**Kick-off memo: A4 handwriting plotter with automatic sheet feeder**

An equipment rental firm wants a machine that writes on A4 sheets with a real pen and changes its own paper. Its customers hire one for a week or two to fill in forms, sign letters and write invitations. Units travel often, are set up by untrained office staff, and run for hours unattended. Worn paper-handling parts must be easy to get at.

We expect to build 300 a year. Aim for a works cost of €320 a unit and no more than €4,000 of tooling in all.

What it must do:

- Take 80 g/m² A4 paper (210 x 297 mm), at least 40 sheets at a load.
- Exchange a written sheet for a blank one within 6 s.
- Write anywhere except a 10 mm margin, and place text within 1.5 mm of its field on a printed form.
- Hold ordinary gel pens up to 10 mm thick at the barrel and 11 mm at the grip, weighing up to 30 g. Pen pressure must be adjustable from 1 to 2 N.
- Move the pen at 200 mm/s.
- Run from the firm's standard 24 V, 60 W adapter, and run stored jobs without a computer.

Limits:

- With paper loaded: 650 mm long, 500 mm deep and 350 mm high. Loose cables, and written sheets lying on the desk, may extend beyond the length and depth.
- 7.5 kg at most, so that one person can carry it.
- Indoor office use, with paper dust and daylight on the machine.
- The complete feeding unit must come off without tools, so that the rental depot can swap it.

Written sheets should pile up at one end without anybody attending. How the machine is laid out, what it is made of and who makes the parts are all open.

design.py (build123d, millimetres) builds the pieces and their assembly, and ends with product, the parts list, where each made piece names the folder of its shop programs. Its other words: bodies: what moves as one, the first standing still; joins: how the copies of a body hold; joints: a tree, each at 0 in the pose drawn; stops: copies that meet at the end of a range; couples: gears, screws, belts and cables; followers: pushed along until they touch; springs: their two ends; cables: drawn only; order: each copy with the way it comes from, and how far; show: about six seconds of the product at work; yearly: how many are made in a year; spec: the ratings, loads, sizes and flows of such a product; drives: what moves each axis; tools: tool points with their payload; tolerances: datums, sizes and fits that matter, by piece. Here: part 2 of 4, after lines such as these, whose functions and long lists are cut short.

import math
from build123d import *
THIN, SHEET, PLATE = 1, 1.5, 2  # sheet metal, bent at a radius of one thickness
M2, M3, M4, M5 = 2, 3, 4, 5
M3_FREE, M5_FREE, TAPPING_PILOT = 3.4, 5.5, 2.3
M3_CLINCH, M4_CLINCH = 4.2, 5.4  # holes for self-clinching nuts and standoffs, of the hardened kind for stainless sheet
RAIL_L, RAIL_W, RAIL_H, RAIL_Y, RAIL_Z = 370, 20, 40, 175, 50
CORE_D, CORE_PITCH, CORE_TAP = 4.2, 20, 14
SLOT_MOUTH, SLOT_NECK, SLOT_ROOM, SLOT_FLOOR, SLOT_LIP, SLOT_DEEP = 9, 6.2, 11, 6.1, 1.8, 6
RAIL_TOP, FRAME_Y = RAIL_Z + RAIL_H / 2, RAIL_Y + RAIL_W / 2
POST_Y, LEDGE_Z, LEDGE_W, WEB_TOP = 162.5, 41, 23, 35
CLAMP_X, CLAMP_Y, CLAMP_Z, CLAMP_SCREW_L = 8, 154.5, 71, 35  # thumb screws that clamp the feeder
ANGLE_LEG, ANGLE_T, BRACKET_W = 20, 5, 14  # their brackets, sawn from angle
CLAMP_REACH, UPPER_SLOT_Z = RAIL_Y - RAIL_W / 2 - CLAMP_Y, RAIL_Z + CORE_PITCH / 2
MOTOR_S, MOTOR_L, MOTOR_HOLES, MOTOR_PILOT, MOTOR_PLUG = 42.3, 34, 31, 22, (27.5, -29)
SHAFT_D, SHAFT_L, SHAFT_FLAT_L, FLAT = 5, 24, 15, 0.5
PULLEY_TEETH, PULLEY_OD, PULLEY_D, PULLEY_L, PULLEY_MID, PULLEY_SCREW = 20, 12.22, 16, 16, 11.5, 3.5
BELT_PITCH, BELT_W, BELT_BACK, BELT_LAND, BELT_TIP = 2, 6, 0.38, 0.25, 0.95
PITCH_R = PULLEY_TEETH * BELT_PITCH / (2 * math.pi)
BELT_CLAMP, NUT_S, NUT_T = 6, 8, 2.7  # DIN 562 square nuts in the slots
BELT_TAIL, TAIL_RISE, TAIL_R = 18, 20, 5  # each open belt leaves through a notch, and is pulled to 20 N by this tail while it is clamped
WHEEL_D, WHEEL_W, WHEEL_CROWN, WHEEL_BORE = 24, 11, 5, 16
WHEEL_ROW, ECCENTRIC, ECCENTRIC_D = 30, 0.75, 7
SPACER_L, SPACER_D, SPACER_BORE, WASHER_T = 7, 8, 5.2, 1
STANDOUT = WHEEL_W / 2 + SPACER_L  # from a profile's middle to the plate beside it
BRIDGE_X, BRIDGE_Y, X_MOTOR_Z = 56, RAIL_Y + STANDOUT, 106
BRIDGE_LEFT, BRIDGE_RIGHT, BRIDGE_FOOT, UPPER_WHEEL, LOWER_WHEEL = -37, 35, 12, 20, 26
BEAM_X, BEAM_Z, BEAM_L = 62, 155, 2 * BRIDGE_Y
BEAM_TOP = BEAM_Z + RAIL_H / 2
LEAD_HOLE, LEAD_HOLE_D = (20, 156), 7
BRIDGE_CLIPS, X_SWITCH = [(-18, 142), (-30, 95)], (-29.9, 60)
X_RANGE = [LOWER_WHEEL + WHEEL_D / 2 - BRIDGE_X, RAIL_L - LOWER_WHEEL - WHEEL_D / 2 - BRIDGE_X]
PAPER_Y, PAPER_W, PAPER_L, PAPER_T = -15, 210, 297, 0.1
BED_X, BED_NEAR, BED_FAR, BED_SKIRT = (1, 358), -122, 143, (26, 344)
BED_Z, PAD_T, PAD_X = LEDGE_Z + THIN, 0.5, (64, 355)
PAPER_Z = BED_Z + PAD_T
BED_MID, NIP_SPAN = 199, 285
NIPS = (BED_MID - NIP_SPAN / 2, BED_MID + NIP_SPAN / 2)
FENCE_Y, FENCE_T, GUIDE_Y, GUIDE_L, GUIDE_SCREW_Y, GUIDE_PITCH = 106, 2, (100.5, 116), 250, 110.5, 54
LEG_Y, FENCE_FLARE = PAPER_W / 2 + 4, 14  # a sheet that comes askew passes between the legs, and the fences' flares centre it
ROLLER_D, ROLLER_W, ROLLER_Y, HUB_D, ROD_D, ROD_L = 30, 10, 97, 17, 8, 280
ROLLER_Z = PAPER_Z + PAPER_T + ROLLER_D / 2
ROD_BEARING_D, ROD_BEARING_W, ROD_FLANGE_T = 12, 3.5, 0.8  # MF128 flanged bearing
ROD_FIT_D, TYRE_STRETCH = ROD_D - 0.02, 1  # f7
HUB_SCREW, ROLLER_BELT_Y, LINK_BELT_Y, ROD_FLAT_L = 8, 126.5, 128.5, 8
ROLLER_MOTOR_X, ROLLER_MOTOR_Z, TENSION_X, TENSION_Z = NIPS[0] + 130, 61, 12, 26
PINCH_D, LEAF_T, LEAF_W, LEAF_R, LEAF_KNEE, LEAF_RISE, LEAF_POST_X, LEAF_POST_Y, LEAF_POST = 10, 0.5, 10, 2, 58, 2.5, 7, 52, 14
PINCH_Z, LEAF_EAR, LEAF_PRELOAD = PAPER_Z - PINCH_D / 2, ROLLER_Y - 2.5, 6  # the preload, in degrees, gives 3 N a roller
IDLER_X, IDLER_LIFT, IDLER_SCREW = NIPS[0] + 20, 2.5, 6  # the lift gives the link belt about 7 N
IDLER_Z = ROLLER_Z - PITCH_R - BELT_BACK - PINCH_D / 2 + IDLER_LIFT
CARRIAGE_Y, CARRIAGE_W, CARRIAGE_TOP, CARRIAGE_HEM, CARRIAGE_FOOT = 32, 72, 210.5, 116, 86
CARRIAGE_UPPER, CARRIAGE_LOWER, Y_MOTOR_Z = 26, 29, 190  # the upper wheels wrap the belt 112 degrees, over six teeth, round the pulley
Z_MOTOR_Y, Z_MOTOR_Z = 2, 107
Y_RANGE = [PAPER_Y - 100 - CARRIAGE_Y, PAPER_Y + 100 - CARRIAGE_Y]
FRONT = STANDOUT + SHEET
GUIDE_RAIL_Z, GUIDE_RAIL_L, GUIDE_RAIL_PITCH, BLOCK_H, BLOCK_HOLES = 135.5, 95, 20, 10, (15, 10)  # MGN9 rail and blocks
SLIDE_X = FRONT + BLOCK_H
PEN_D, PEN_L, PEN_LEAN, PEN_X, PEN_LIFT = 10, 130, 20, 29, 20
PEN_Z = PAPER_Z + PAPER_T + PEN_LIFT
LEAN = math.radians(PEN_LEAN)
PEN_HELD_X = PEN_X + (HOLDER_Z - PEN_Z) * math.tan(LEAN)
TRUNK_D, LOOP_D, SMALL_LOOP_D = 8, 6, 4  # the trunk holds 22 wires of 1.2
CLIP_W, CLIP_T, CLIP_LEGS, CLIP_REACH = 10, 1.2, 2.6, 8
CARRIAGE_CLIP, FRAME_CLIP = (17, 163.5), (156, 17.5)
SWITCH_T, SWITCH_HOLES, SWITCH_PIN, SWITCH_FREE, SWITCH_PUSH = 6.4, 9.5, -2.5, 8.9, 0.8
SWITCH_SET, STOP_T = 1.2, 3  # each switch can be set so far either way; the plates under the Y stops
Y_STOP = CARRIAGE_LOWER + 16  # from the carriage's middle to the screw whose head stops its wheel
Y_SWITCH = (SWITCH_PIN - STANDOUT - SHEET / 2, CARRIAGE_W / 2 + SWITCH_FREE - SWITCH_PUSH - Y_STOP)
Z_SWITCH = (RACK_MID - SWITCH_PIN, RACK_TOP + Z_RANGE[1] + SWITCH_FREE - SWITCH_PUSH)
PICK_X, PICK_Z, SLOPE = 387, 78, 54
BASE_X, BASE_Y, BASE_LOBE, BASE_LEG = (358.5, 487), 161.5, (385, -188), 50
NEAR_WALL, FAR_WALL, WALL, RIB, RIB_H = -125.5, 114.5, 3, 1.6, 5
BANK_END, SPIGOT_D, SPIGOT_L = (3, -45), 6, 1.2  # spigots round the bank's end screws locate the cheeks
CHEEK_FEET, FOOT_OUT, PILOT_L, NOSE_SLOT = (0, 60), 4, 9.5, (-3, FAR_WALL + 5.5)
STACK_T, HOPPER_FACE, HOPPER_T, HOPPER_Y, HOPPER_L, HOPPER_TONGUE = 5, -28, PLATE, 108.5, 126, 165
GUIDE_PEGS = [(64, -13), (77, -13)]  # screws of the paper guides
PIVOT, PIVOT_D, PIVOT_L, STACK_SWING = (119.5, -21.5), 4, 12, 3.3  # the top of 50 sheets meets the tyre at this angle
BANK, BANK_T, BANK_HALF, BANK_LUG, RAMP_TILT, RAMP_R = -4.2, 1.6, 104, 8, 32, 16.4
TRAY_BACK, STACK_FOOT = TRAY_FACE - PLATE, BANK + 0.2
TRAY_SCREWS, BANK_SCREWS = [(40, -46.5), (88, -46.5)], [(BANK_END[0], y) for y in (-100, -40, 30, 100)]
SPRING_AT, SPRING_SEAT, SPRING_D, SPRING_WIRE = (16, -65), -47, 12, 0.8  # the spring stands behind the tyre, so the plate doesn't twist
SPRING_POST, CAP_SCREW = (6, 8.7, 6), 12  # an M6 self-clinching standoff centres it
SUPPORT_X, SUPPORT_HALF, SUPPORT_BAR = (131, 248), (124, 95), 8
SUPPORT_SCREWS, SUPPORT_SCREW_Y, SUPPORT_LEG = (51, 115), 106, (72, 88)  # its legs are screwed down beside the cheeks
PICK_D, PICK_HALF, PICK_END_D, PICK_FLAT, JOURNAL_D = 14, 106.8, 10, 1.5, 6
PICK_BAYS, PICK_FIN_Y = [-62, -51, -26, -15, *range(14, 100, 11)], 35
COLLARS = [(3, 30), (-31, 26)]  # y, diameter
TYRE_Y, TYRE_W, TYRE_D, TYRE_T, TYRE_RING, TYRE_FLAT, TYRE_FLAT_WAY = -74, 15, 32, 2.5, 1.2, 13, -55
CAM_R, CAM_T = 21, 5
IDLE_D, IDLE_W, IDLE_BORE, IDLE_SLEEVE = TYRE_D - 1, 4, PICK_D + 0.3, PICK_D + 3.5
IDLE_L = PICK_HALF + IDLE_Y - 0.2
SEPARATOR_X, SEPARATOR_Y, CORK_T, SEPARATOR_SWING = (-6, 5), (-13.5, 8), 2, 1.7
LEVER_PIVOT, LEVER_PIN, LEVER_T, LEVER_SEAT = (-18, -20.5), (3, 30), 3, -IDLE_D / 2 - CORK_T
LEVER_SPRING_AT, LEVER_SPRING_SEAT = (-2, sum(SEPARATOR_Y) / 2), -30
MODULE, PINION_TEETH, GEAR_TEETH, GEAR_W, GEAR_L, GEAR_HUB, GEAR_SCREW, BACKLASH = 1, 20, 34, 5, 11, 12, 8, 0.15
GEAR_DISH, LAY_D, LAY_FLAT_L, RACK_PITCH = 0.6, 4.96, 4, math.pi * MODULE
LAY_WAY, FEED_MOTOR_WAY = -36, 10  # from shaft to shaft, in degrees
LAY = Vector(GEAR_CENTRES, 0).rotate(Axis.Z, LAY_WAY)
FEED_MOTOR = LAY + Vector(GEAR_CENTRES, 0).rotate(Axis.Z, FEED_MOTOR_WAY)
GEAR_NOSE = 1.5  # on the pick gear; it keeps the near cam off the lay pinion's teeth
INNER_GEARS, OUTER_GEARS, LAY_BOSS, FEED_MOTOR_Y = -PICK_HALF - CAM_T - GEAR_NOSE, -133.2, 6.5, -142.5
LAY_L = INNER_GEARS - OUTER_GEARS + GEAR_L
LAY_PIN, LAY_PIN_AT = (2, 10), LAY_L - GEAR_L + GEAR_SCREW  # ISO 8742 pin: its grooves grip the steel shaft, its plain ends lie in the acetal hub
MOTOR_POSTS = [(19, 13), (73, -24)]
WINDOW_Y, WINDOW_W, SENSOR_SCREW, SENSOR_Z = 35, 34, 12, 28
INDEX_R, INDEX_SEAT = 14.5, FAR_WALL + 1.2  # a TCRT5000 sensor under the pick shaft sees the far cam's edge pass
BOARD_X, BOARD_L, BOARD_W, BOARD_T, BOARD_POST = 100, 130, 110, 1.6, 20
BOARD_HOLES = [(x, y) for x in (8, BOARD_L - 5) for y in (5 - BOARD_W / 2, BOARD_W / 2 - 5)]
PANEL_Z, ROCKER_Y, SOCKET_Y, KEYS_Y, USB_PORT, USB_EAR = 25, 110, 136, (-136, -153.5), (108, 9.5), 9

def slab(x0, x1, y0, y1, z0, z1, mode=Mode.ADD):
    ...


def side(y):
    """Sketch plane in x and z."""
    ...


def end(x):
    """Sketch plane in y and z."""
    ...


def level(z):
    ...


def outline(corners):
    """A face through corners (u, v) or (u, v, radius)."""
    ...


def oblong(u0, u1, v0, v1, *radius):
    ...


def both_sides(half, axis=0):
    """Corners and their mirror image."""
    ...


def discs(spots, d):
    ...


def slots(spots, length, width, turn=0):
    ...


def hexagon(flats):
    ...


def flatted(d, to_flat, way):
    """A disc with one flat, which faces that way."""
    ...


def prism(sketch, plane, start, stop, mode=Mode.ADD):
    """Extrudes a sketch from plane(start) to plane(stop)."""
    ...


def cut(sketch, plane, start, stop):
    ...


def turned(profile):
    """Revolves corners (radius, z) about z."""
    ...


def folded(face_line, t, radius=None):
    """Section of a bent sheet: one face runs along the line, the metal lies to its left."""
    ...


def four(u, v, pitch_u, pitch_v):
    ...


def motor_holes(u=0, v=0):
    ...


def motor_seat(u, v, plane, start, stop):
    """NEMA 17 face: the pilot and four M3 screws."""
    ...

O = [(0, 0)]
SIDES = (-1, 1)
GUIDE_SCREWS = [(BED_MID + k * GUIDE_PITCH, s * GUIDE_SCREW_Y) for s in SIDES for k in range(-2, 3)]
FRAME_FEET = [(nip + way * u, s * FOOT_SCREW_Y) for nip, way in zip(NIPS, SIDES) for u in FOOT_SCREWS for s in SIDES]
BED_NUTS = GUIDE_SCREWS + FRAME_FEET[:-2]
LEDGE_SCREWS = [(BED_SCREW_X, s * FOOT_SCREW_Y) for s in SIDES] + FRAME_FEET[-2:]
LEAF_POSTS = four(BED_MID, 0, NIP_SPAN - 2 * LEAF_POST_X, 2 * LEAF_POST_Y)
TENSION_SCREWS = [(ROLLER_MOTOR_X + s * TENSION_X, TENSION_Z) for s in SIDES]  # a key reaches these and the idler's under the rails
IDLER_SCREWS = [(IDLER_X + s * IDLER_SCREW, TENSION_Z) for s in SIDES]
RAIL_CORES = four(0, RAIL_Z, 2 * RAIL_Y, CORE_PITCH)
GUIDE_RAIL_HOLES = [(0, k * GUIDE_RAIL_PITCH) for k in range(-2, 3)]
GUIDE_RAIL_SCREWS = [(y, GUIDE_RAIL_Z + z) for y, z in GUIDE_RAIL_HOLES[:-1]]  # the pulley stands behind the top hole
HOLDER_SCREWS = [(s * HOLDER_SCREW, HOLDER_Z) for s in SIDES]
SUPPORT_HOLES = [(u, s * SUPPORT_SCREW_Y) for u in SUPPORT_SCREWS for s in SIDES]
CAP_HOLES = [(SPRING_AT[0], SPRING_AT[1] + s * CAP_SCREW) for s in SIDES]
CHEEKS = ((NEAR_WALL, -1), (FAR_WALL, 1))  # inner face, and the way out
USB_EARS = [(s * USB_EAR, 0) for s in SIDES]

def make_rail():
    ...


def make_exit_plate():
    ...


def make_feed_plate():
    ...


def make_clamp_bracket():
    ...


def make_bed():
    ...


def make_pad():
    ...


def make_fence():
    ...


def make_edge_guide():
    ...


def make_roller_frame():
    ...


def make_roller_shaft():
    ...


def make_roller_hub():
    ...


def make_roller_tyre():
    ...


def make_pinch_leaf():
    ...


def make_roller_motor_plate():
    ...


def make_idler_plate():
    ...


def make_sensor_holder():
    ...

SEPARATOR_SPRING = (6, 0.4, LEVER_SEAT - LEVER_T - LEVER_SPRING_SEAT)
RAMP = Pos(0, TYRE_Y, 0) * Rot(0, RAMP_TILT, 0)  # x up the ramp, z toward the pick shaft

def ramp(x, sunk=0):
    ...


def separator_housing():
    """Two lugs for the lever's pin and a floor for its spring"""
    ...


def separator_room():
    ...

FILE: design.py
def make_bank():
    back, half, sole = BANK - BANK_T, BANK_LUG / 2, TRAY_BACK - BANK_LUG
    with BuildPart() as bank:  # the stack stands on it, and its top leads a sheet to the bed
        prism(outline([ramp(-19, BANK_T), ramp(back, BANK_T), (back, TRAY_BACK), (BANK, TRAY_BACK), ramp(BANK), ramp(-19)]), side, -BANK_HALF, BANK_HALF)
        for u, y in BANK_SCREWS:  # gussets, and lugs behind the tray
            prism(outline([ramp(-17, 1), ramp(BANK - 1, 1), (BANK - 1, sole), (back - 2, sole)]), side, y - RIB / 2, y + RIB / 2)
            slab(back, u + half, y - half, y + half, sole, TRAY_BACK)
        add(RAMP * separator_housing())
        add(RAMP * separator_room(), mode=Mode.SUBTRACT)
        for y, out in CHEEKS:
            slab(BANK_END[0] - half, BANK_END[0] + half, y, out * BANK_SCREWS[-1][1], sole, TRAY_BACK)
            prism(discs([BANK_END], SPIGOT_D), side, y, y + out * SPIGOT_L)
            chamfer(bank.edges().group_by(Axis.Y)[0 if out < 0 else -1], 0.4)
            cut(discs([BANK_END], TAPPING_PILOT), side, y + out * SPIGOT_L, y - out * PILOT_L)
        cut(discs(BANK_SCREWS, TAPPING_PILOT), level, sole, TRAY_BACK)
    return bank.part


def make_spring_cap():
    with BuildPart() as cap:  # the stack spring goes in from behind, and seats in this
        prism(slots([SPRING_AT], 2 * CAP_SCREW + 9, SPRING_D + 5, 90), level, TRAY_BACK, SPRING_SEAT)
        prism(discs([SPRING_AT], SPRING_D + 4.5), level, SPRING_SEAT, SPRING_SEAT - 2)
        cut(discs([SPRING_AT], SPRING_D + 1), level, TRAY_BACK, SPRING_SEAT)
        cut(discs(CAP_HOLES, M3_FREE), level, TRAY_BACK, SPRING_SEAT)
    return cap.part


def make_separator_lever():
    x, (heel, nose), under = LEVER_PIVOT[0], SEPARATOR_X, LEVER_SEAT - LEVER_T
    with BuildPart() as lever:  # presses the cork on the tyre or the idle collar with 1.2 N; a step takes the sheet's drag
        prism(outline([(x, under), (nose, under), (nose, LEVER_SEAT), (heel, LEVER_SEAT), (heel, LEVER_SEAT + 0.8), (heel - 3, LEVER_SEAT + 0.8), (x, LEVER_SEAT)]), side, *SEPARATOR_Y)
        prism(discs([LEVER_PIVOT], LEVER_PIN[0] + 3.4), side, *SEPARATOR_Y)
        prism(discs([LEVER_SPRING_AT], SEPARATOR_SPRING[0] - 1.4), level, under, under - 2)
        cut(discs([LEVER_PIVOT], LEVER_PIN[0] + 0.3), side, *SEPARATOR_Y)
    return lever.part


def make_separator():
    with BuildPart() as cork:
        prism(oblong(*SEPARATOR_X, *SEPARATOR_Y, 0.5), level, 0, CORK_T)
    return cork.part


def make_idle_collar():
    bore, r, sleeve = IDLE_BORE / 2, IDLE_D / 2, IDLE_SLEEVE / 2
    with BuildPart() as collar:  # runs free beside the tyre, and keeps the next sheets on the cork while the rollers draw the first past the tyre's flat
        turned([(bore, 0.3), (bore + 0.3, 0), (r - 0.4, 0), (r, 0.4), (r, IDLE_W - 0.4), (r - 0.4, IDLE_W), (sleeve, IDLE_W), (sleeve, IDLE_L), (bore, IDLE_L)])
    return collar.part


def make_stack_plate():
    face, back, foot, top = HOPPER_FACE, HOPPER_FACE - HOPPER_T, BANK + 1.4, -CAM_R
    flat, out, root = HOPPER_Y - HOPPER_T, HOPPER_Y + HOPPER_T, face + HOPPER_T
    rim = [(-18.5, top), (-19, root), (HOPPER_L, root), (HOPPER_L, -16, 5), (108, -16), (100, top), (89, top), (82, -8, 2), (59, -8, 2), (52, top)]
    with BuildPart() as plate:
        prism(folded(both_sides([(-out, top), (-out, back)]), HOPPER_T), end, foot, HOPPER_L)
        prism(outline(both_sides([(HOPPER_L - 5, flat), (HOPPER_L, flat), (HOPPER_L, 66, 4), (HOPPER_TONGUE, 50, 6)], 1)), level, face, back)
        for s in SIDES:  # the cams bear on the rims' lower ends; the lugs carry the paper guides
            prism(outline(rim), side, s * HOPPER_Y, s * out)
        cut(discs([SPRING_AT], SPRING_POST[1]), level, back, face)
        cut(discs(GUIDE_PEGS, M3_FREE), side, NEAR_WALL, FAR_WALL)
        cut(discs([PIVOT], PIVOT_D + 0.1), side, NEAR_WALL, FAR_WALL)
    return plate.part


def side_guide(corners, grip, s):
    """A wall beside the stack, with a toe that runs on under the cam, and a block that keeps the stack down and takes the screws."""
    with BuildPart() as guide:
        prism(outline(corners), side, s * FENCE_Y, s * HOPPER_Y)
        slab(0, GUIDE_PEGS[0][0], s * FENCE_Y, s * HOPPER_Y, HOPPER_FACE, -CAM_R - 0.7)
        cut(outline([(s * HOPPER_Y, HOPPER_FACE), (s * HOPPER_Y, HOPPER_FACE + HOPPER_T), (s * (HOPPER_Y - HOPPER_T), HOPPER_FACE)]), end, 0, HOPPER_L)  # clears the stack plate's bend
        prism(outline(grip), side, s * (FENCE_Y - 9), s * FENCE_Y)
        cut(discs(GUIDE_PEGS, TAPPING_PILOT), side, s * (HOPPER_Y - PILOT_L), s * FAR_WALL)
    return guide.part


def make_near_guide():
    with BuildPart() as guide:
        add(side_guide([(24, HOPPER_FACE), (24, -6, 3), (55, 0), (66, 6), (83, 6), (83, 0), (92, -9, 10), (101, HOPPER_FACE)], [(59, -17), (59, -9), (82, -9), (82, -17)], -1))
        slab(66, 83, -HOPPER_Y, 7 - FENCE_Y, 4, 6)
    return guide.part


def make_paper_guide():
    with BuildPart() as guide:
        add(side_guide([(25, HOPPER_FACE), (51, -5, 4), (83, -3, 2), (93, -16), (112, -14, 2), (114, HOPPER_FACE)], [(56, -18), (58, -7), (82, -4), (88, -18)], 1))
        for x in range(62, 82, 4):  # finger grip
            slab(x - 0.9, x + 0.9, FENCE_Y - 9, FENCE_Y - 8, -16, -8, Mode.SUBTRACT)
    return guide.part


def pick_end(play):
    with BuildSketch() as shape:
        add(flatted(PICK_END_D + play, (PICK_END_D + play) / 2 - PICK_FLAT, 90))
        fillet(shape.vertices().group_by(Axis.Y)[-1], 1.7)
    return shape.sketch


def tyre_seat(grow=0):
    return flatted(TYRE_D - 2 * TYRE_T + 2 * grow, TYRE_FLAT - TYRE_T + grow, TYRE_FLAT_WAY)


def make_pick_shaft():
    with BuildPart() as shaft:
        prism(pick_end(-0.2), side, INNER_GEARS - GEAR_L, PICK_HALF + CAM_T)  # its flat drives the cams and takes the gear
        chamfer(shaft.faces().filter_by(Axis.Y).edges(), 0.5)
        prism(discs(O, JOURNAL_D - 0.2), side, NEAR_WALL - WALL - 1, FAR_WALL + WALL + 1)
        chamfer([e for k in (0, -1) for e in shaft.edges().group_by(Axis.Y)[k]], 0.5)
        prism(discs(O, PICK_D), side, -PICK_HALF, PICK_HALF)
        for y in PICK_BAYS:  # shallow bays leave cross ribs
            slab(-3, 3, y, y + 9, PICK_D / 2 - 1.5, PICK_D, Mode.SUBTRACT)
            slab(-PICK_D, 1.5 - PICK_D / 2, y, y + 9, -3, 3, Mode.SUBTRACT)
        for y, d in COLLARS:
            prism(flatted(d, TYRE_FLAT - 3, TYRE_FLAT_WAY), side, y - 1.5, y + 1.5)
        prism(outline([(3, 4), (11, 9, 1), (14, 3, 1), (5, -3)]), side, PICK_FIN_Y - 0.8, PICK_FIN_Y + 0.8)
        prism(tyre_seat(), side, TYRE_Y - TYRE_W / 2, TYRE_Y + TYRE_W / 2)
        for s in SIDES:  # the tyre is stretched on between two rings
            prism(tyre_seat(0.8), side, TYRE_Y + s * TYRE_W / 2, TYRE_Y + s * (TYRE_W / 2 + TYRE_RING))
    return shaft.part


def make_pick_tyre():
    with BuildPart() as tyre:  # its flat lets go of the sheet after one turn
        prism(tyre_seat(TYRE_T), level, -TYRE_W / 2, TYRE_W / 2)
        cut(tyre_seat(-TYRE_STRETCH / 2), level, -TYRE_W / 2, TYRE_W / 2)
    return tyre.part


def make_release_cam():
    dwell = [Vector(CAM_R, 0).rotate(Axis.Z, a) for a in (-100, -60, -18)]
    with BuildPart() as cam:  # it lets the stack up early enough for the last sheet to reach the first nip
        with BuildSketch():
            with BuildLine():
                ThreePointArc(*dwell)
                FilletPolyline(dwell[2], (4, 7.5), (-8, 7.5), (-16, -8), dwell[0], radius=7)
            make_face()
            fillet([vertices().sort_by_distance(p)[0] for p in dwell[::2]], 4)
        extrude(amount=CAM_T)
        cut(pick_end(0.15), level, 0, CAM_T)
    return cam.part


def gear_blank(teeth, bore, hub):
    tip, root = MODULE * (teeth + 2) / 2, MODULE * (teeth - 2.5) / 2
    dish = [(root - 3, GEAR_W), (root - 4, GEAR_W + GEAR_DISH), (hub / 2, GEAR_W + GEAR_DISH)] if teeth == GEAR_TEETH else [(hub / 2, GEAR_W)]
    with BuildPart() as blank:
        turned([(bore / 2, 0.3), (bore / 2 + 0.3, 0), (tip, 0), (tip, GEAR_W), *dish, (hub / 2, GEAR_L - 0.4), (hub / 2 - 0.4, GEAR_L), (bore / 2 + 0.3, GEAR_L), (bore / 2, GEAR_L - 0.3)])
    return blank.part


def gear(teeth, bore, hub):
    """A spur gear with a tooth on +x."""
    pitch, pressure = MODULE * teeth / 2, math.radians(20)
    base, root, tip = pitch * math.cos(pressure), pitch - 1.25 * MODULE, pitch + MODULE + 0.3
    involute = lambda a: math.tan(a) - a
    gap = lambda r: (math.pi * MODULE / 2 + BACKLASH) / (2 * pitch) - involute(pressure) + involute(math.acos(min(base / r, 1)))
    at = lambda r, s: (r * math.cos(gap(r)), s * r * math.sin(gap(r)))
    with BuildSketch() as space:
        with BuildLine():
            for s in SIDES:
                ThreePointArc(at(base, s), at(pitch, s), at(tip, s))
            Polyline(at(base, -1), at(root, -1), at(root, 1), at(base, 1))
            Line(at(tip, -1), at(tip, 1))
        make_face()
    with BuildPart() as wheel:
        add(gear_blank(teeth, bore, hub))
        with BuildSketch():
            with PolarLocations(0, teeth, 180 / teeth):
                add(space.sketch)
        extrude(amount=GEAR_W, mode=Mode.SUBTRACT)
    return wheel.part


PINION, LAY_GEAR, PICK_GEAR = (PINION_TEETH, SHAFT_D, GEAR_HUB), (GEAR_TEETH, SHAFT_D, LAY_PIN[1]), (GEAR_TEETH, JOURNAL_D, 15)


def make_pinion():
    with BuildPart() as pinion:
        add(gear(*PINION))
        cut(discs([(0, GEAR_SCREW)], M3), side, 0, GEAR_HUB / 2)
    return pinion.part


def make_lay_gear():
    with BuildPart() as wheel:
        add(gear(*LAY_GEAR))
        cut(discs([(0, GEAR_SCREW)], LAY_PIN[0]), side, -LAY_PIN[1] / 2, LAY_PIN[1] / 2)
    return wheel.part


def make_pick_gear():
    with BuildPart() as wheel:  # it slides onto the shaft's flat, between cam and bush
        add(gear(*PICK_GEAR))
        prism(discs(O, PICK_GEAR[2]), level, 0, -GEAR_NOSE)
        cut(pick_end(0), level, -GEAR_NOSE, GEAR_L)
    return wheel.part


def make_lay_shaft():
    r = LAY_D / 2
    with BuildPart() as shaft:
        turned([(0, 0), (r - 0.4, 0), (r, 0.4), (r, LAY_L - 0.4), (r - 0.4, LAY_L), (0, LAY_L)])
        slab(-r, r, SHAFT_D / 2 - FLAT, SHAFT_D, GEAR_SCREW - LAY_FLAT_L / 2, GEAR_SCREW + LAY_FLAT_L / 2, Mode.SUBTRACT)
        cut(discs([(0, LAY_PIN_AT)], LAY_PIN[0]), side, -r, r)
    return shaft.part


def make_feed_motor_plate():
    (x, y, _), ((ax, ay), (bx, by)) = FEED_MOTOR, MOTOR_POSTS
    corners = [(x - 20, y - 21, 3), (bx + 5, y - 21, 3), (bx + 5, by + 4, 2), (x + 21, by + 10), (x + 21, y + 21, 4), (ax + 8, y + 21), (ax + 4, ay + 5, 3), (ax - 5, ay + 5, 3), (ax - 5, ay - 4, 3), (x - 20, y + 8)]
    with BuildPart() as plate:
        prism(outline(corners), level, 0, SHEET)
        motor_seat(x, y, level, 0, SHEET)
        cut(discs(MOTOR_POSTS, M3_FREE), level, 0, SHEET)
    return plate.part


def make_paper_support():
    (low, high), (wide, narrow) = SUPPORT_X, SUPPORT_HALF
    inside = lambda x: wide + (narrow - wide) * (x - low) / (high - low) - SUPPORT_BAR
    sill, head, (inner, outer), (toe, heel), edge = low + 28, high - SUPPORT_BAR, SUPPORT_LEG, SUPPORT_SCREWS, SUPPORT_SCREW_Y + 4.5
    gap = sill - SUPPORT_BAR
    leg = [(gap, inner, 3), (heel - 3, inner, 8), (toe + 20, edge - 10, 8), (toe - 5, edge - 10, 2), (toe - 5, edge, 2), (heel + 4.5, edge, 2), (heel + 10, outer, 3), (gap, outer, 2)]
    with BuildPart() as support:
        prism(outline(both_sides([*leg, (gap, inside(gap), 2), (low, inside(low), 2), (low, wide, 2), (high, narrow, 6)], 1)), level, 0, PLATE)
        for s in SIDES:
            cut(outline([(sill, s * SUPPORT_BAR, 2), (sill, s * inside(sill), 2), (head, s * inside(head), 2), (head, s * SUPPORT_BAR, 2)]), level, 0, PLATE)
        cut(discs(SUPPORT_HOLES, M3), level, 0, PLATE)
    return support.part


def make_board():
    with BuildPart() as board:
        slab(0, BOARD_L, -BOARD_W / 2, BOARD_W / 2, 0, BOARD_T)
        cut(discs(BOARD_HOLES, 3.2), level, 0, BOARD_T)
    return board.part


# ---------------------------------------------------------------- bought parts
def motor_section(corner):
    h = MOTOR_S / 2
    return outline(both_sides([(h - corner, -h), (h, corner - h), (h, h - corner), (h - corner, h)]))


def make_motor():
    """NEMA 17: the face lies on z = 0, the shaft points to +z, the socket to +y."""
    with BuildPart() as case:
        prism(motor_section(3.5), level, -8, 0)
        prism(motor_section(6), level, 9 - MOTOR_L, -8)
        prism(motor_section(3.5), level, -MOTOR_L, 9 - MOTOR_L)
        prism(discs(O, MOTOR_PILOT), level, 0, 2)
        slab(-8, 8, 0, MOTOR_S / 2 + 3, -MOTOR_L, 9 - MOTOR_L)
        cut(discs(O, SHAFT_D + 0.2), level, -MOTOR_L, 2)
        cut(discs(O, 22.4), level, 9 - MOTOR_L, -8)
        cut(discs(O, 8.5), level, -MOTOR_L, 2.5 - MOTOR_L)
        cut(discs(motor_holes(), M3), level, -4.5, 0)
        cut(discs(motor_holes(), 5.6), level, -MOTOR_L, 2 - MOTOR_L)
    return case.part


def make_motor_rotor():
    r = SHAFT_D / 2
    with BuildPart() as rotor:
        turned([(0, 2 - MOTOR_L), (r, 2 - MOTOR_L), (r, 9.1 - MOTOR_L), (11, 9.1 - MOTOR_L), (11, -8.1), (r, -8.1), (r, SHAFT_L - 0.3), (r - 0.3, SHAFT_L), (0, SHAFT_L)])
        slab(-r, r, r - FLAT, r, SHAFT_L - SHAFT_FLAT_L, SHAFT_L, Mode.SUBTRACT)
    return rotor.part


def make_motor_tie_screws():
    with BuildPart() as heads:
        prism(discs(motor_holes(), 5.2), level, 0.2 - MOTOR_L, 2 - MOTOR_L)
        for turn in (45, 135):
            cut(slots(motor_holes(), 3.2, 0.8, turn), level, -MOTOR_L, 1.2 - MOTOR_L)
    return heads.part


def make_motor_plug():
    top, z = MOTOR_PLUG
    with BuildPart() as plug:  # keyed six-way PH plug in its socket
        slab(-7.9, 7.9, MOTOR_S / 2 + 3, top - 1, z - 2.8, z + 2.8)
        slab(-6.9, 6.9, top - 1, top, z - 2.2, z + 2.2)
    return plug.part


def make_pulley(bore):
    with BuildPart() as pulley:
        low, high = PULLEY_MID - 3.5, PULLEY_MID + 3.5
        turned([(bore / 2, 0), (PULLEY_D / 2, 0), (PULLEY_D / 2, low), (PULLEY_OD / 2, low), (PULLEY_OD / 2, high), (PULLEY_D / 2, high), (PULLEY_D / 2, PULLEY_L), (bore / 2, PULLEY_L)])
        with BuildSketch(level(low)):
            with PolarLocations(PULLEY_OD / 2, PULLEY_TEETH):
                Rectangle(1.5, 1.2)
        extrude(amount=high - low, mode=Mode.SUBTRACT)
        cut(discs([(0, PULLEY_SCREW)], M3), side, 0, PULLEY_D / 2)
    return pulley.part


def belt_way(wheels):
    """Pitch line round wheels (x, y, radius; clockwise if positive), as runs (x, y, heading, length, curvature)."""
    lines = []
    for (x0, y0, r0), (x1, y1, r1) in zip(wheels, wheels[1:]):
        far = math.hypot(x1 - x0, y1 - y0)
        heading = math.atan2(y1 - y0, x1 - x0) + math.asin((r1 - r0) / far)
        lines.append((x0 - r0 * math.sin(heading), y0 + r0 * math.cos(heading), heading, math.sqrt(far**2 - (r1 - r0) ** 2), 0))
    runs = []
    for line, after, (_, _, r) in zip(lines, lines[1:] + lines[:1], wheels[1:]):
        x, y, heading, length, _ = line
        runs.append(line)
        if r:
            wrap = math.copysign(1, r) * (heading - after[2]) % (2 * math.pi)
            runs.append((x + length * math.cos(heading), y + length * math.sin(heading), heading, abs(r) * wrap, -1 / r))
    return runs


def belt_point(runs, s, h):
    """The point s along the pitch line and h toward the belt's back."""
    for x, y, heading, length, curve in runs:
        if s <= length + 1e-6:
            break
        s -= length
    now = heading + curve * s
    dx, dy = ((math.sin(now) - math.sin(heading)) / curve, (math.cos(heading) - math.cos(now)) / curve) if curve else (s * math.cos(now), s * math.sin(now))
    return x + dx - h * math.sin(now), y + dy + h * math.cos(now)


def make_belt(wheels):
    """GT2 belt; endless if it comes back to its first wheel."""
    runs = belt_way(wheels)
    total = sum(run[3] for run in runs)
    count = round(total / BELT_PITCH)
    tooth = [(-0.6, -BELT_LAND), (-0.35, -BELT_TIP), (0.35, -BELT_TIP), (0.6, -BELT_LAND)]
    teeth = [belt_point(runs, (k + 0.5) * total / count + u, h) for k in range(count) for u, h in tooth]
    with BuildLine() as back:
        for run in runs:
            points = [belt_point([run], f * run[3], BELT_BACK) for f in (0, 0.5, 1)]
            ThreePointArc(*points) if run[4] else Line(*points[::2])
        if wheels[0] != wheels[-1]:
            Polyline(belt_point(runs, 0, BELT_BACK), belt_point(runs, 0, -BELT_LAND), *teeth, belt_point(runs, total, -BELT_LAND), points[2])
    face = Face(back.wire(), [Wire.make_polygon(teeth)] if wheels[0] == wheels[-1] else [])
    with BuildPart() as belt:
        prism(face, level, -BELT_W / 2, BELT_W / 2)
    return belt.part


def make_belt_run(length):
    """An open belt as it lies in a profile's top slot, teeth down; its tail rises out of the +x end."""
    floor, knee, tail = BELT_TIP - SLOT_DEEP, length / 2 - BELT_CLAMP / 2, Vector(BELT_TAIL, -TAIL_R).rotate(Axis.Z, TAIL_RISE)
    return make_belt([(0.5 - length / 2, floor, 0), (knee, floor + TAIL_R, -TAIL_R), (knee + tail.X, floor + TAIL_R + tail.Y, 0)])


def make_belt_loop(wheel_x, pulley_height):
    """The loop of that belt which travels under two wheels and over the pulley, as a piece of its own"""
    wheel = [(s * wheel_x, WHEEL_ROW - RAIL_H / 2, -WHEEL_D / 2 - BELT_BACK) for s in SIDES]
    tail = [(s * (wheel_x + 7), 2 * BELT_TIP - SLOT_DEEP + 0.2, 0) for s in SIDES]
    return make_belt([tail[0], wheel[0], (0, pulley_height, PITCH_R), wheel[1], tail[1]])


def make_endless_belt(x, y, *idlers):
    return make_belt([(0, 0, PITCH_R), (x, y, PITCH_R), *idlers, (0, 0, PITCH_R)])


def make_ring(bore, d, width):
    with BuildPart() as ring:
        turned([(bore / 2, 0), (d / 2, 0), (d / 2, width), (bore / 2, width)])
    return ring.part


def make_flanged(bore, d, flange, flange_t, length):
    """A flanged bush or outer ring: the flange seats on z = 0, the body points to -z."""
    with BuildPart() as bush:
        turned([(bore / 2, flange_t - length), (d / 2, flange_t - length), (d / 2, 0), (flange / 2, 0), (flange / 2, flange_t), (bore / 2, flange_t)])
    return bush.part


def make_v_wheel():
    r, w, crown, bore = WHEEL_D / 2, WHEEL_W / 2, WHEEL_CROWN / 2, WHEEL_BORE / 2
    with BuildPart() as wheel:
        turned(both_sides([(bore, w - 0.3), (bore + 0.3, w), (r - w + crown, w), (r, crown)], 1))
    return wheel.part


def make_eccentric():
    with BuildPart() as spacer:
        prism(discs(O, 8), level, 0, 1)
        prism(Pos(ECCENTRIC, 0) * hexagon(10), level, 1, SPACER_L)
        prism(discs([(ECCENTRIC, 0)], ECCENTRIC_D), level, SPACER_L, SPACER_L + 1.3)
        cut(discs(O, M5 + 0.1), level, 0, 2 * SPACER_L)
    return spacer.part


def guide_section(play):
    w, waist = 4.5 + play, 3.7 + play
    return outline(both_sides([(-play, w), (2.9, w), (3.8, waist), (4.4, waist), (5.2, w), (6.5 + play, w)], 1))


def make_guide_rail():
    with BuildPart() as rail:
        prism(guide_section(0), level, -GUIDE_RAIL_L / 2, GUIDE_RAIL_L / 2)
        cut(discs(GUIDE_RAIL_HOLES, 3.5), end, 0, 3)
        cut(discs(GUIDE_RAIL_HOLES, 6), end, 3, 7)
    return rail.part


def make_guide_block():
    with BuildPart() as block:
        slab(2, BLOCK_H, -10, 10, -9.45, 9.45)
        slab(2, BLOCK_H - 0.4, -9.7, 9.7, -14.45, 14.45)
        cut(guide_section(0.05), level, -15, 15)
        cut(discs(four(0, 0, *BLOCK_HOLES), M3), end, BLOCK_H - 3, BLOCK_H)
    return block.part


def shank(d, length):
    return [(0, -length), (0.38 * d, -length), (d / 2, 0.12 * d - length), (d / 2, 0)]


def make_cap_screw(d, length):
    head, key = {2: (3.8, 1.5), 3: (5.5, 2.5), 5: (8.5, 4)}[d]
    with BuildPart() as screw:
        turned(shank(d, length) + [(head / 2, 0), (head / 2, 0.9 * d), (0.455 * head, d), (0, d)])
        cut(hexagon(key), level, 0.45 * d, d)
    return screw.part


def make_button_screw(d, length):
    with BuildPart() as screw:
        turned(shank(d, length) + [(0.95 * d, 0), (0.95 * d, 0.08 * d), (0.72 * d, 0.42 * d, d), (0.38 * d, 0.55 * d), (0, 0.55 * d)])
        cut(hexagon({3: 2, 4: 2.5, 5: 3}[d]), level, 0.22 * d, d)
    return screw.part


def make_set_screw(d, length):
    with BuildPart() as screw:
        turned(shank(d, length) + [(0, 0)])
        cut(hexagon(d / 2), level, -0.39 * length, 0)
    return screw.part


def make_tapping_screw(length):
    with BuildPart() as screw:
        turned([(0, -length), (0.3, -length), (1.45, 2.3 - length), (1.45, 0), (2.75, 0), (2.75, 1.4), (1.8, 2.4), (0, 2.4)])
        for turn in (0, 90):
            cut(slots(O, 3, 0.7, turn), level, 1.1, 3)
    return screw.part


def make_thumb_screw(d, length, head, height):
    with BuildPart() as screw:
        turned(shank(d, length) + [(head / 2, 0), (head / 2, height - 0.5), (head / 2 - 0.5, height), (0, height)])
        with PolarLocations(head / 2, 24):
            Box(0.5, 0.5, 2 * height, rotation=(0, 0, 45), mode=Mode.SUBTRACT)
    return screw.part


def make_nut(d, collar=0):
    flats, height = {2: (4, 1.6), 3: (5.5, 2.4), 5: (8, 4.7), 12: (14, 3)}[d]
    with BuildPart() as nut:
        prism(hexagon(flats), level, 0, height)
        if collar:
            turned([(0, height), (0.47 * flats, height), (0.4 * flats, height + collar), (0, height + collar)])
        cut(discs(O, d), level, 0, height + collar)
    return nut.part


def make_square_nut():
    with BuildPart() as nut:
        slab(-NUT_S / 2, NUT_S / 2, -NUT_S / 2, NUT_S / 2, -NUT_T, 0)
        cut(discs(O, M5), level, -NUT_T, 0)
    return nut.part


def make_pin(d, length):
    with BuildPart() as pin:
        prism(discs(O, d), level, 0, length)
        chamfer(pin.edges().filter_by(GeomType.CIRCLE), 0.3)
    return pin.part


def make_home_switch():
    with BuildPart() as case:
        slab(-9.9, 9.9, -2.9, 7.3, 0, SWITCH_T)
        for x in (-8, 0.8, 8):
            slab(x - 0.25, x + 0.25, -9.3, -2.9, 1.6, 4.8)
        cut(discs([(s * SWITCH_HOLES / 2, 0) for s in SIDES], 2.35), level, 0, SWITCH_T)
        cut(discs([(SWITCH_PIN, SWITCH_T / 2)], 2.1), side, 5.1, 7.3)
    return case.part


def make_switch_plunger():
    with BuildPart() as plunger:
        prism(discs([(SWITCH_PIN, SWITCH_T / 2)], 2), side, 6.1, SWITCH_FREE)
    return plunger.part


def make_rocker_switch():
    with BuildPart() as switch:
        slab(-10.5, 10.5, -7.5, 7.5, 0, 2)
        slab(-9.5, 9.5, -6.35, 6.35, -12.5, 0)
        prism(outline([(-8, 2), (8, 2), (8, 5), (0, 3), (-8, 2.6)]), side, -5, 5)
        prism(outline(both_sides([(10.1, -PLATE), (9.4, -8)])), side, -2, 2)  # snap wings
        for x in (0, 7):
            slab(x - 0.4, x + 0.4, -2.4, 2.4, -20, -12.5)
    return switch.part


def make_supply_socket():
    with BuildPart() as socket:
        turned([(0, -14), (6, -14), (6, 0), (6.9, 0), (6.9, 2), (3.15, 2), (3.15, -8), (1.2, -8), (1.2, 1), (0, 1)])
        for y in (-4, 0, 4):
            slab(-1.1, 1.1, y - 0.2, y + 0.2, -18.5, -14)
    return socket.part


def make_usb_socket():
    with BuildPart() as socket:
        prism(slots(O, 25, 9), level, -6, 0)
        prism(oblong(-6, 6, -4.5, 4.5, 2), level, -22, -6)
        cut(outline(both_sides([(3.5, 0.95), (3.5, -0.2), (2.7, -0.95)])), level, -5, 0)  # micro-B
        cut(discs(USB_EARS, M3), level, -6, 0)
    return socket.part


def make_key():
    with BuildPart() as key:
        turned([(0, -18), (5, -18), (5, -12), (6, -12), (6, 0), (7, 0), (6.5, 1.5), (4.5, 1.5), (4.5, 1.8), (0, 1.8)])
        for x in (-2.5, 2.5):
            slab(x - 0.25, x + 0.25, -1, 1, -23, -18)
    return key.part


def make_optical_sensor():
    with BuildPart() as sensor:
        slab(-2.9, 2.9, -5.1, 5.1, 0, 6)
        prism(discs([(0, -2.2), (0, 2.2)], 3), level, 6, 7)
        prism(discs(four(0, 0, 2.5, 5.5), 0.6), level, -3.5, 0)
    return sensor.part


def make_cable_clip(d):
    """Nylon P-clip for an M4 screw; the cable runs along y."""
    r, bend, upper, screw = (d + CLIP_T) / 2, 1 + CLIP_T / 2, CLIP_LEGS - CLIP_T / 2, CLIP_REACH + d / 2
    fall = math.degrees(math.asin((r + CLIP_T / 2 - upper - bend) / (r + bend)))
    knee, tip = (r + bend) * math.cos(math.radians(fall)), screw + CLIP_W / 2
    with BuildPart() as clip:
        with BuildLine(Plane.XZ) as path:
            Line((tip, CLIP_T / 2), (0, CLIP_T / 2))
            CenterArc((0, r + CLIP_T / 2), r, -90, -270 - fall)
            CenterArc((knee, upper + bend), bend, 180 - fall, 90 + fall)
            Line((knee, upper), (tip, upper))
        with BuildSketch(end(tip)):
            Rectangle(CLIP_W, CLIP_T, align=(Align.CENTER, Align.MIN))
        sweep(path=path.line)
        cut(discs([(screw, 0)], 4.4), level, 0, d)
        fillet(clip.edges().filter_by(Axis.Z).group_by(Axis.X)[-1], 0.4 * CLIP_W)
    return clip.part


def make_grommet():
    r = LEAD_HOLE_D / 2
    with BuildPart() as grommet:
        turned([(2.8, 1), (r + 1, 1), (r + 1, 0), (r, 0), (r, -PLATE), (r + 0.35, -PLATE), (r - 0.2, -PLATE - 1.5), (2.8, -PLATE - 1.5)])
        for turn in (0, 60, 120):
            cut(slots(O, 12, 0.8, turn), level, -2 * PLATE, 0)
    return grommet.part


def make_pen():
    with BuildPart() as pen:
        turned([(0, 0), (0.4, 0), (1.2, 4), (2, 5), (4.5, 20), (4.5, 45), (PEN_D / 2, 45), (PEN_D / 2, PEN_L - 6), (0, PEN_L - 6)])
    return pen.part


def make_pen_plug():
    with BuildPart() as plug:
        turned([(0, 0), (4.5, 0), (4.2, 6, 1.5), (0, 6)])
    return plug.part


def make_paper(t):
    with BuildPart() as paper:  # ISO 216 A4
        slab(0, PAPER_L, -PAPER_W / 2, PAPER_W / 2, 0, t)
    return paper.part


# ---------------------------------------------------------------- places
X, Y, Z = Vector(1, 0, 0), Vector(0, 1, 0), Vector(0, 0, 1)


def aim(x, y, z, axis, up=None):
    """A place whose z lies along axis and whose y lies along up."""
    up = up if up is not None else Y if abs(axis.Z) > 0.5 else Z
    return Location(Plane((x, y, z), x_dir=up.cross(axis), z_dir=axis))


def along(z):
    return Pos(0, 0, z)


def spot(place, x=0, y=0, z=0):
    return [round(v, 3) for v in (place * Pos(x, y, z)).position]


OVER = Rot(0, 180, 0)
BED = Pos(0, PAPER_Y, 0)
BED_SIDES = [Pos(BED_MID, PAPER_Y, 0) * Rot(0, 0, a) for a in (180, 0)]
CARRIAGE = Pos(BEAM_X, CARRIAGE_Y, 0)
SLIDE = CARRIAGE * Pos(SLIDE_X, 0, 0)
PEN = CARRIAGE * Location((PEN_X, 0, PEN_Z), (0, PEN_LEAN, 0))
FEEDER = Pos(PICK_X, PAPER_Y, PICK_Z)
TRAY = FEEDER * Rot(0, -SLOPE, 0)
BOARD = BED * Location((BOARD_X, 0, BED_Z - BOARD_POST), (180, 0, 0))

# Motors: near X, far X, Y, Z, rollers, feeder, and the thickness of the plate that each is screwed to
MOTORS = [aim(BRIDGE_X, s * (BRIDGE_Y + PLATE), X_MOTOR_Z, Y * -s) for s in SIDES] + [
    CARRIAGE * aim(-FRONT, 0, Y_MOTOR_Z, X, -Z),
    CARRIAGE * aim(-FRONT, Z_MOTOR_Y, Z_MOTOR_Z, X),
    BED * aim(ROLLER_MOTOR_X, BED_FAR + PLATE, ROLLER_MOTOR_Z, -Y, -X),
    FEEDER * aim(FEED_MOTOR.X, FEED_MOTOR_Y, FEED_MOTOR.Y, Y, X)]
MOTOR_PLATES = [PLATE, PLATE, SHEET, SHEET, PLATE, SHEET]


def meshing(turn, way, teeth, mate):
    """How far the mate, which lies that way, is turned when a gear stands at this turn."""
    return (way + 180 + 180 / mate + (way - turn) * teeth / mate) % (360 / mate)


LAY_TURN = meshing(0, LAY_WAY, GEAR_TEETH, PINION_TEETH)
FEED_TURN = meshing(LAY_TURN, FEED_MOTOR_WAY, GEAR_TEETH, PINION_TEETH)
ROTORS = MOTORS[:5] + [MOTORS[5] * Rot(0, 0, -FEED_TURN)]
LAY_SHAFT = FEEDER * aim(LAY.X, INNER_GEARS, LAY.Y, -Y) * Rot(0, 0, LAY_TURN)
LAY_WHEEL = LAY_SHAFT * along(LAY_L - GEAR_L)
PICK_WHEEL = FEEDER * aim(0, INNER_GEARS, 0, -Y)
PINIONS = [ROTORS[3] * along(SHAFT_L) * OVER, ROTORS[5] * along(OUTER_GEARS - GEAR_W - FEED_MOTOR_Y), LAY_SHAFT]
MOTOR_PULLEYS = [ROTORS[k] * along(MOTOR_PLATES[k] + STANDOUT + PULLEY_MID) * OVER for k in range(3)] + [ROTORS[4] * along(BED_FAR + PLATE - ROLLER_BELT_Y - PULLEY_MID)]

# Ends of the roller shafts: exit near, exit far, feed near, feed far; z points outward
ROD_ENDS = [BED * aim(x, 0, ROLLER_Z, Y * s) for x in NIPS for s in SIDES]
ROLLERS = [p * along(ROLLER_Y) for p in ROD_ENDS]
SHAFT_PULLEYS = [p * along(y + PULLEY_MID) * OVER for p, y in zip(ROD_ENDS, (LINK_BELT_Y, ROLLER_BELT_Y, LINK_BELT_Y))]
PINCHES = [BED * aim(x, s * LEAF_EAR, PINCH_Z, Y * s) for x in NIPS for s in SIDES]
IDLER = BED * aim(IDLER_X, BED_NEAR, IDLER_Z, -Y)
IDLER_BEARINGS = [IDLER * along(PLATE + z) for z in (0.5, 4.5)]
SKIRT_SCREWS = [BED * aim(x, BED_FAR, z, Y) for x, z in TENSION_SCREWS] + [BED * aim(x, BED_NEAR, z, -Y) for x, z in IDLER_SCREWS]

# Wheels, two upper and two lower for each of near plate, far plate and carriage; z points to the nut, x to the middle
AXLES = [Location(Plane((BRIDGE_X + k * half, s * RAIL_Y, RAIL_Z + row), x_dir=X * -k, z_dir=Y * s)) for s in SIDES for half, row in ((UPPER_WHEEL, WHEEL_ROW), (LOWER_WHEEL, -WHEEL_ROW)) for k in SIDES]
AXLES += [CARRIAGE * Location(Plane((0, k * half, BEAM_Z + row), x_dir=Y * -k, z_dir=X)) for half, row in ((CARRIAGE_UPPER, WHEEL_ROW), (CARRIAGE_LOWER, -WHEEL_ROW)) for k in SIDES]


def axle_stack(n):
    """An axle and what is threaded on it, from its head to its nut, as (piece, place). The two eccentrics of a carriage axle are turned together, mark to mark."""
    wheel, lower = AXLES[n - 1], n % 4 in (3, 0)
    head, nut = wheel * Rot(180, 0, 0) * along(WHEEL_W / 2), wheel * along(WHEEL_W / 2)
    spacer, plate = "Eccentric" if lower else "Wheel spacer", SPACER_L + (PLATE if n <= 8 else SHEET)
    washer = lambda face: [("Axle washer", face * along(plate))] if lower else []  # it bridges the eccentric's hole
    seat = along(plate + WASHER_T * lower)
    if n > 8:
        first = [("Lower carriage axle" if lower else "Carriage axle", head * seat), *washer(head), (spacer, head)]
    elif n == 4:  # its head stands out and works the near X home switch
        first = [("Home axle", head * along(SPACER_L)), ("Wheel spacer", head)]
    else:
        first = [("Bridge axle", head * along(WASHER_T)), ("Wheel shim", head)]
    return [*first, ("V wheel", wheel), (spacer, nut), *washer(nut), ("Axle nut", nut * seat * Rot(0, 0, 90))]


STACKED = [(n, piece, place) for n in range(1, len(AXLES) + 1) for piece, place in axle_stack(n)]


def on_axles(name):
    return [place for _, piece, place in STACKED if piece == name]


BELT_CLAMPS = [Pos(x, s * RAIL_Y, RAIL_TOP) for s in SIDES for x in (BELT_CLAMP, RAIL_L - BELT_CLAMP)] + [Pos(BEAM_X, s * (BRIDGE_Y - BELT_CLAMP), BEAM_TOP) for s in SIDES]
FEEDER_CLAMPS = [Location((RAIL_L - CLAMP_X, s * (RAIL_Y - RAIL_W / 2), UPPER_SLOT_Z), (0, 0, 90 + 90 * s)) for s in SIDES]
BRACKET_SCREWS = [p * aim(0, 0, 0, Y) for p in FEEDER_CLAMPS]
Y_STOPS = [Pos(BEAM_X, CARRIAGE_Y + y + s * Y_STOP, BEAM_Z - RAIL_H / 2) for y, s in zip(Y_RANGE, SIDES)]
# Home switches: far X on the bridge, Y under the beam, near X on the near rail's inner face, Z on the carriage
HOME_HEAD_X = BRIDGE_X + X_RANGE[0] + LOWER_WHEEL - 4.2
SWITCH_BRACKETS = [Y_STOPS[1], aim(HOME_HEAD_X + SWITCH_PUSH - SWITCH_FREE + Y_SWITCH[1], RAIL_W / 2 - RAIL_Y, RAIL_Z - CORE_PITCH / 2, -Y, -X)]
SWITCH_SEATS = [aim(BRIDGE_X + X_SWITCH[0], BRIDGE_Y + PLATE, X_SWITCH[1], Y, -X), *[p * aim(*Y_SWITCH, -STOP_T, -Z, -Y) for p in SWITCH_BRACKETS], CARRIAGE * aim(FRONT, *Z_SWITCH, X, -Z)]
SWITCHES = [p * along(SWITCH_T) * OVER if k % 2 else p for k, p in enumerate(SWITCH_SEATS)]
SWITCH_SCREWS = [p * Pos(s * SWITCH_HOLES / 2, 0, SWITCH_T) for p in SWITCH_SEATS for s in SIDES]
SWITCH_NUTS = [SWITCH_SEATS[k] * Pos(s * SWITCH_HOLES / 2, 0, -t) * OVER for k, t in ((0, PLATE), (3, SHEET)) for s in SIDES]
USB = aim(0, *USB_PORT, -X)
SEPARATOR = TRAY * RAMP
PANEL = [aim(-PLATE, y, PANEL_Z, -X) for y in (ROCKER_Y, SOCKET_Y, *KEYS_Y)]
SENSOR = Pos((BASE_X[0] + RAIL_L) / 2, WINDOW_Y, BED_Z - 8.5)
INDEX = FEEDER * aim(0, INDEX_SEAT + 6, -INDEX_R, -Y)

# Screws of the clips on the exit plate, high and low on the bridge, and on the carriage; x points away from the cable
CLIP_SCREWS = [aim(0, *FRAME_CLIP, X, -Y), *[aim(BRIDGE_X + x, BRIDGE_Y + PLATE, z, Y, -Z) for x, z in BRIDGE_CLIPS], CARRIAGE * aim(-FRONT, *CARRIAGE_CLIP, -X)]
CLIPPED = [TRUNK_D] * 3 + [LOOP_D + SMALL_LOOP_D]
CLIPS = [p * Pos(-CLIP_REACH - d / 2, 0, 0) for p, d in zip(CLIP_SCREWS, CLIPPED)]
FRAME_EYE, BRIDGE_EYE, TRUNK_EYE, CARRIAGE_EYE = (p * along(CLIP_T + d / 2) for p, d in zip(CLIPS, CLIPPED))

# M3 clinch nuts, by the sheet that holds them
CLINCHED = [("Bed-1", BED * aim(x, y, LEDGE_Z, -Z)) for x, y in BED_NUTS] + [("Bed-1", p * along(-THIN) * OVER) for p in SKIRT_SCREWS]
CLINCHED += [("Exit plate-1" if x < BED_MID else "Feed plate-1", BED * aim(x, y, LEDGE_Z - PLATE, -Z)) for x, y in LEDGE_SCREWS]
CLINCHED += [("Carriage-1", CARRIAGE * aim(STANDOUT, *p, -X)) for p in GUIDE_RAIL_SCREWS] + [("Pen plate-1", SLIDE * aim(0, *p, -X)) for p in HOLDER_SCREWS]
CLINCHED += [("Tray-1", TRAY * aim(u, y - out * PLATE, v, Y * -out)) for y, out in CHEEKS for u, v in TRAY_SCREWS]


def grub(place, z, to_flat):
    """An M3 x 4 set screw whose tip bears on a shaft's flat."""
    return place * aim(0, to_flat + 4, z, Y)


GRUBS = [grub(p, PULLEY_SCREW, SHAFT_D / 2 - FLAT) for p in MOTOR_PULLEYS] + [grub(p, PULLEY_SCREW, ROD_D / 2 - FLAT) for p in SHAFT_PULLEYS]
GRUBS += [grub(p, -HUB_SCREW, ROD_D / 2 - FLAT) for p in ROLLERS] + [grub(p, GEAR_SCREW, SHAFT_D / 2 - FLAT) for p in PINIONS]
PEN_SCREW_X = PEN_HELD_X + PEN_D / 2 / math.cos(LEAN) + 0.38 * M3 * math.tan(LEAN) + 20

if __name__ == "__main__":
    def copies(piece, places):
        return [place * piece for place in places]

    button_3x5, button_3x6, tapping = make_button_screw(M3, 5), make_button_screw(M3, 6), make_tapping_screw(9.5)
    assembly = Compound(children=[
        *copies(make_rail(), [Pos(RAIL_L / 2, s * RAIL_Y, RAIL_Z) for s in SIDES]),  # Rail
        Location() * make_exit_plate(),  # Exit plate-1
        Location((RAIL_L, 0, 0), (0, 0, 180)) * make_feed_plate(),  # Feed plate-1
        *copies(make_button_screw(M5, 12), [aim(RAIL_L / 2 + s * (RAIL_L / 2 + PLATE), y, z, X * s) for s in SIDES for y, z in RAIL_CORES]),  # Frame screw
        *copies(make_thumb_screw(M4, CLAMP_SCREW_L, 15, 4), [Pos(RAIL_L - CLAMP_X, s * CLAMP_Y, LEDGE_Z + SHEET + CLAMP_SCREW_L) for s in SIDES]),  # Feeder thumb screw
        *copies(make_square_nut(), [p * along(-SLOT_LIP) for p in BELT_CLAMPS + [q * OVER for q in Y_STOPS] + BRACKET_SCREWS + [SWITCH_BRACKETS[1] * OVER]]),  # Slot nut
        *copies(make_clamp_bracket(), FEEDER_CLAMPS),  # Clamp bracket
        *copies(make_button_screw(M5, 10), [p * along(ANGLE_T) for p in BRACKET_SCREWS]),  # Bracket screw
        *copies(make_set_screw(M5, 4), [p * along(4 + BELT_TIP + BELT_BACK - SLOT_DEEP - 0.1) for p in BELT_CLAMPS]),  # Belt clamp screw
        *copies(make_belt_run(RAIL_L), [aim(RAIL_L / 2, s * RAIL_Y, RAIL_TOP, -Y) for s in SIDES]),  # X belt
        *copies(make_belt_loop(UPPER_WHEEL, X_MOTOR_Z - RAIL_TOP), [aim(BRIDGE_X, s * RAIL_Y, RAIL_TOP, -Y) for s in SIDES]),  # X belt loop
        aim(BEAM_X, 0, BEAM_TOP, X) * make_belt_run(BEAM_L),  # Y belt-1
        aim(BEAM_X, CARRIAGE_Y, BEAM_TOP, X) * make_belt_loop(CARRIAGE_UPPER, Y_MOTOR_Z - BEAM_TOP),  # Y belt loop-1

        *copies(make_motor(), MOTORS),  # Motor
        *copies(make_motor_rotor(), ROTORS),  # Motor rotor
        *copies(make_motor_tie_screws(), MOTORS),  # Motor tie screws
        *copies(make_motor_plug(), MOTORS),  # Motor plug
        *copies(button_3x5, [p * Pos(u, v, t) for p, t in zip(MOTORS, MOTOR_PLATES) for u, v in motor_holes()]),  # Motor screw
        *copies(make_pulley(SHAFT_D), MOTOR_PULLEYS),  # Motor pulley
        *copies(make_pulley(ROD_D), SHAFT_PULLEYS),  # Shaft pulley
        *copies(make_pinion(), PINIONS),  # Pinion
        *copies(make_set_screw(M3, 4), GRUBS),  # Set screw

        BED * make_bed(),  # Bed-1
        BED * along(BED_Z) * make_pad(),  # Pad-1
        *copies(make_flanged(M3, M3_CLINCH, 6.3, 1.5, 2.4), [p for _, p in CLINCHED]),  # Clinch nut
        *copies(make_fence(), [p * along(BED_Z) for p in BED_SIDES]),  # Fence
        *copies(make_edge_guide(), [p * along(BED_Z + FENCE_T) for p in BED_SIDES]),  # Edge guide
        *copies(button_3x6, [BED * Pos(x, y, BED_Z + FENCE_T + THIN) for x, y in GUIDE_SCREWS]),  # Guide screw
        *copies(make_roller_frame(), BED_SIDES),  # Roller frame
        *copies(button_3x5, [BED * Pos(x, y, BED_Z + SHEET) for x, y in FRAME_FEET[:-2]] + [BED * Pos(x, y, BED_Z) for x, y in LEDGE_SCREWS[:2]]),  # Bed screw
        *copies(button_3x6, [BED * Pos(x, y, BED_Z + SHEET) for x, y in LEDGE_SCREWS[2:]]),  # Ledge screw
        *copies(make_roller_shaft(), ROD_ENDS[1::2]),  # Roller shaft
        *copies(make_roller_hub(), ROLLERS),  # Roller hub
        *copies(make_roller_tyre(), ROLLERS),  # Roller tyre
        *copies(make_flanged(9.9, ROD_BEARING_D, 13.6, ROD_FLANGE_T, ROD_BEARING_W), [p * along(LEG_Y) * OVER for p in ROD_ENDS]),  # Shaft bearing outer ring
        *copies(make_ring(ROD_D, 9.7, ROD_BEARING_W), [p * along(LEG_Y - ROD_FLANGE_T) for p in ROD_ENDS]),  # Shaft bearing inner ring
        BED * aim(ROLLER_MOTOR_X, BED_FAR + PLATE, ROLLER_MOTOR_Z, -Y) * make_roller_motor_plate(),  # Roller motor plate-1
        *copies(button_3x6, [p * along(PLATE) for p in SKIRT_SCREWS]),  # Tension screw
        BED * aim(NIPS[0], ROLLER_BELT_Y, ROLLER_Z, -Y) * make_endless_belt(ROLLER_MOTOR_X - NIPS[0], ROLLER_MOTOR_Z - ROLLER_Z),  # Motor belt-1
        BED * aim(NIPS[0], -LINK_BELT_Y, ROLLER_Z, -Y) * make_endless_belt(NIP_SPAN, 0, (IDLER_X - NIPS[0], IDLER_Z - ROLLER_Z, -PINCH_D / 2 - BELT_BACK)),  # Link belt-1
        IDLER * make_idler_plate(),  # Idler plate-1
        IDLER * OVER * make_button_screw(M3, 16),  # Idler screw-1
        *copies(make_ring(3.1, 5, 0.5), [IDLER * along(PLATE + z) for z in (0, 8.5)]),  # Idler shim
        *copies(make_ring(M3, 5.2, 4), IDLER_BEARINGS),  # Idler inner ring
        *copies(make_ring(5.7, PINCH_D, 4), IDLER_BEARINGS),  # Idler
        IDLER * along(PLATE + 9) * make_nut(M3, 1.6),  # Idler nut-1
        *copies(make_ring(M3, M3_CLINCH, LEAF_POST), [BED * aim(x, y, BED_Z, -Z) for x, y in LEAF_POSTS]),  # Leaf standoff
        *copies(make_pinch_leaf(), [BED * Location((x, 0, BED_Z - LEAF_POST - LEAF_T), (0, 0, turn)) for x, turn in zip(NIPS, (0, 180))]),  # Pinch leaf
        *copies(button_3x5, [BED * aim(x, y, BED_Z - LEAF_POST - LEAF_T, -Z) for x, y in LEAF_POSTS]),  # Leaf screw
        *copies(make_ring(3.1, 5, 0.5), PINCHES),  # Pinch shim
        *copies(make_ring(M3, 5.2, 4), [p * along(0.5) for p in PINCHES]),  # Pinch roller inner ring
        *copies(make_ring(5.7, PINCH_D, 4), [p * along(0.5) for p in PINCHES]),  # Pinch roller
        *copies(make_cap_screw(M3, 10), [p * along(4.5) for p in PINCHES]),  # Pinch screw
        *copies(make_nut(M3, 1.6), [p * along(-LEAF_T) * OVER for p in PINCHES]),  # Pinch nut
        Pos(BED_MID - PAPER_L / 2, PAPER_Y, PAPER_Z) * make_paper(PAPER_T),  # Sheet-1

        *copies(make_ring(M3, M3_CLINCH, BOARD_POST), [BED * aim(BOARD_X + x, y, BED_Z, -Z) for x, y in BOARD_HOLES]),  # Board standoff
        BOARD * make_board(),  # Board-1
        *copies(button_3x6, [BOARD * Pos(x, -y, BOARD_T) for x, y in BOARD_HOLES]),  # Board screw
        PANEL[0] * make_rocker_switch(),  # Power switch-1
        PANEL[1] * make_supply_socket(),  # Supply socket-1
        *copies(make_key(), PANEL[2:]),  # Key
        PANEL[1] * along(-PLATE) * OVER * make_nut(12),  # Socket nut-1
        *copies(make_nut(12), [p * along(-PLATE) * OVER for p in PANEL[2:]]),  # Key nut
        USB * make_usb_socket(),  # USB socket-1
        *copies(button_3x6, [USB * Pos(*p, PLATE) for p in USB_EARS]),  # USB screw
        Pos(RAIL_L, WINDOW_Y, 0) * make_sensor_holder(),  # Sensor holder-1
        *copies(make_optical_sensor(), [SENSOR, INDEX]),  # Optical sensor
        *copies(tapping, [aim(RAIL_L + PLATE, WINDOW_Y + s * SENSOR_SCREW, SENSOR_Z, X) for s in SIDES]),  # Sensor screw
        *copies(make_home_switch(), SWITCHES),  # Home switch
        *copies(make_switch_plunger(), SWITCHES),  # Switch plunger
        *copies(make_cap_screw(M2, 10), [p * along(0.3 if 2 <= k < 6 else 0) for k, p in enumerate(SWITCH_SCREWS)]),  # Switch screw
        *copies(make_ring(2.2, 5, 0.3), SWITCH_SCREWS[2:6]),  # Switch washer
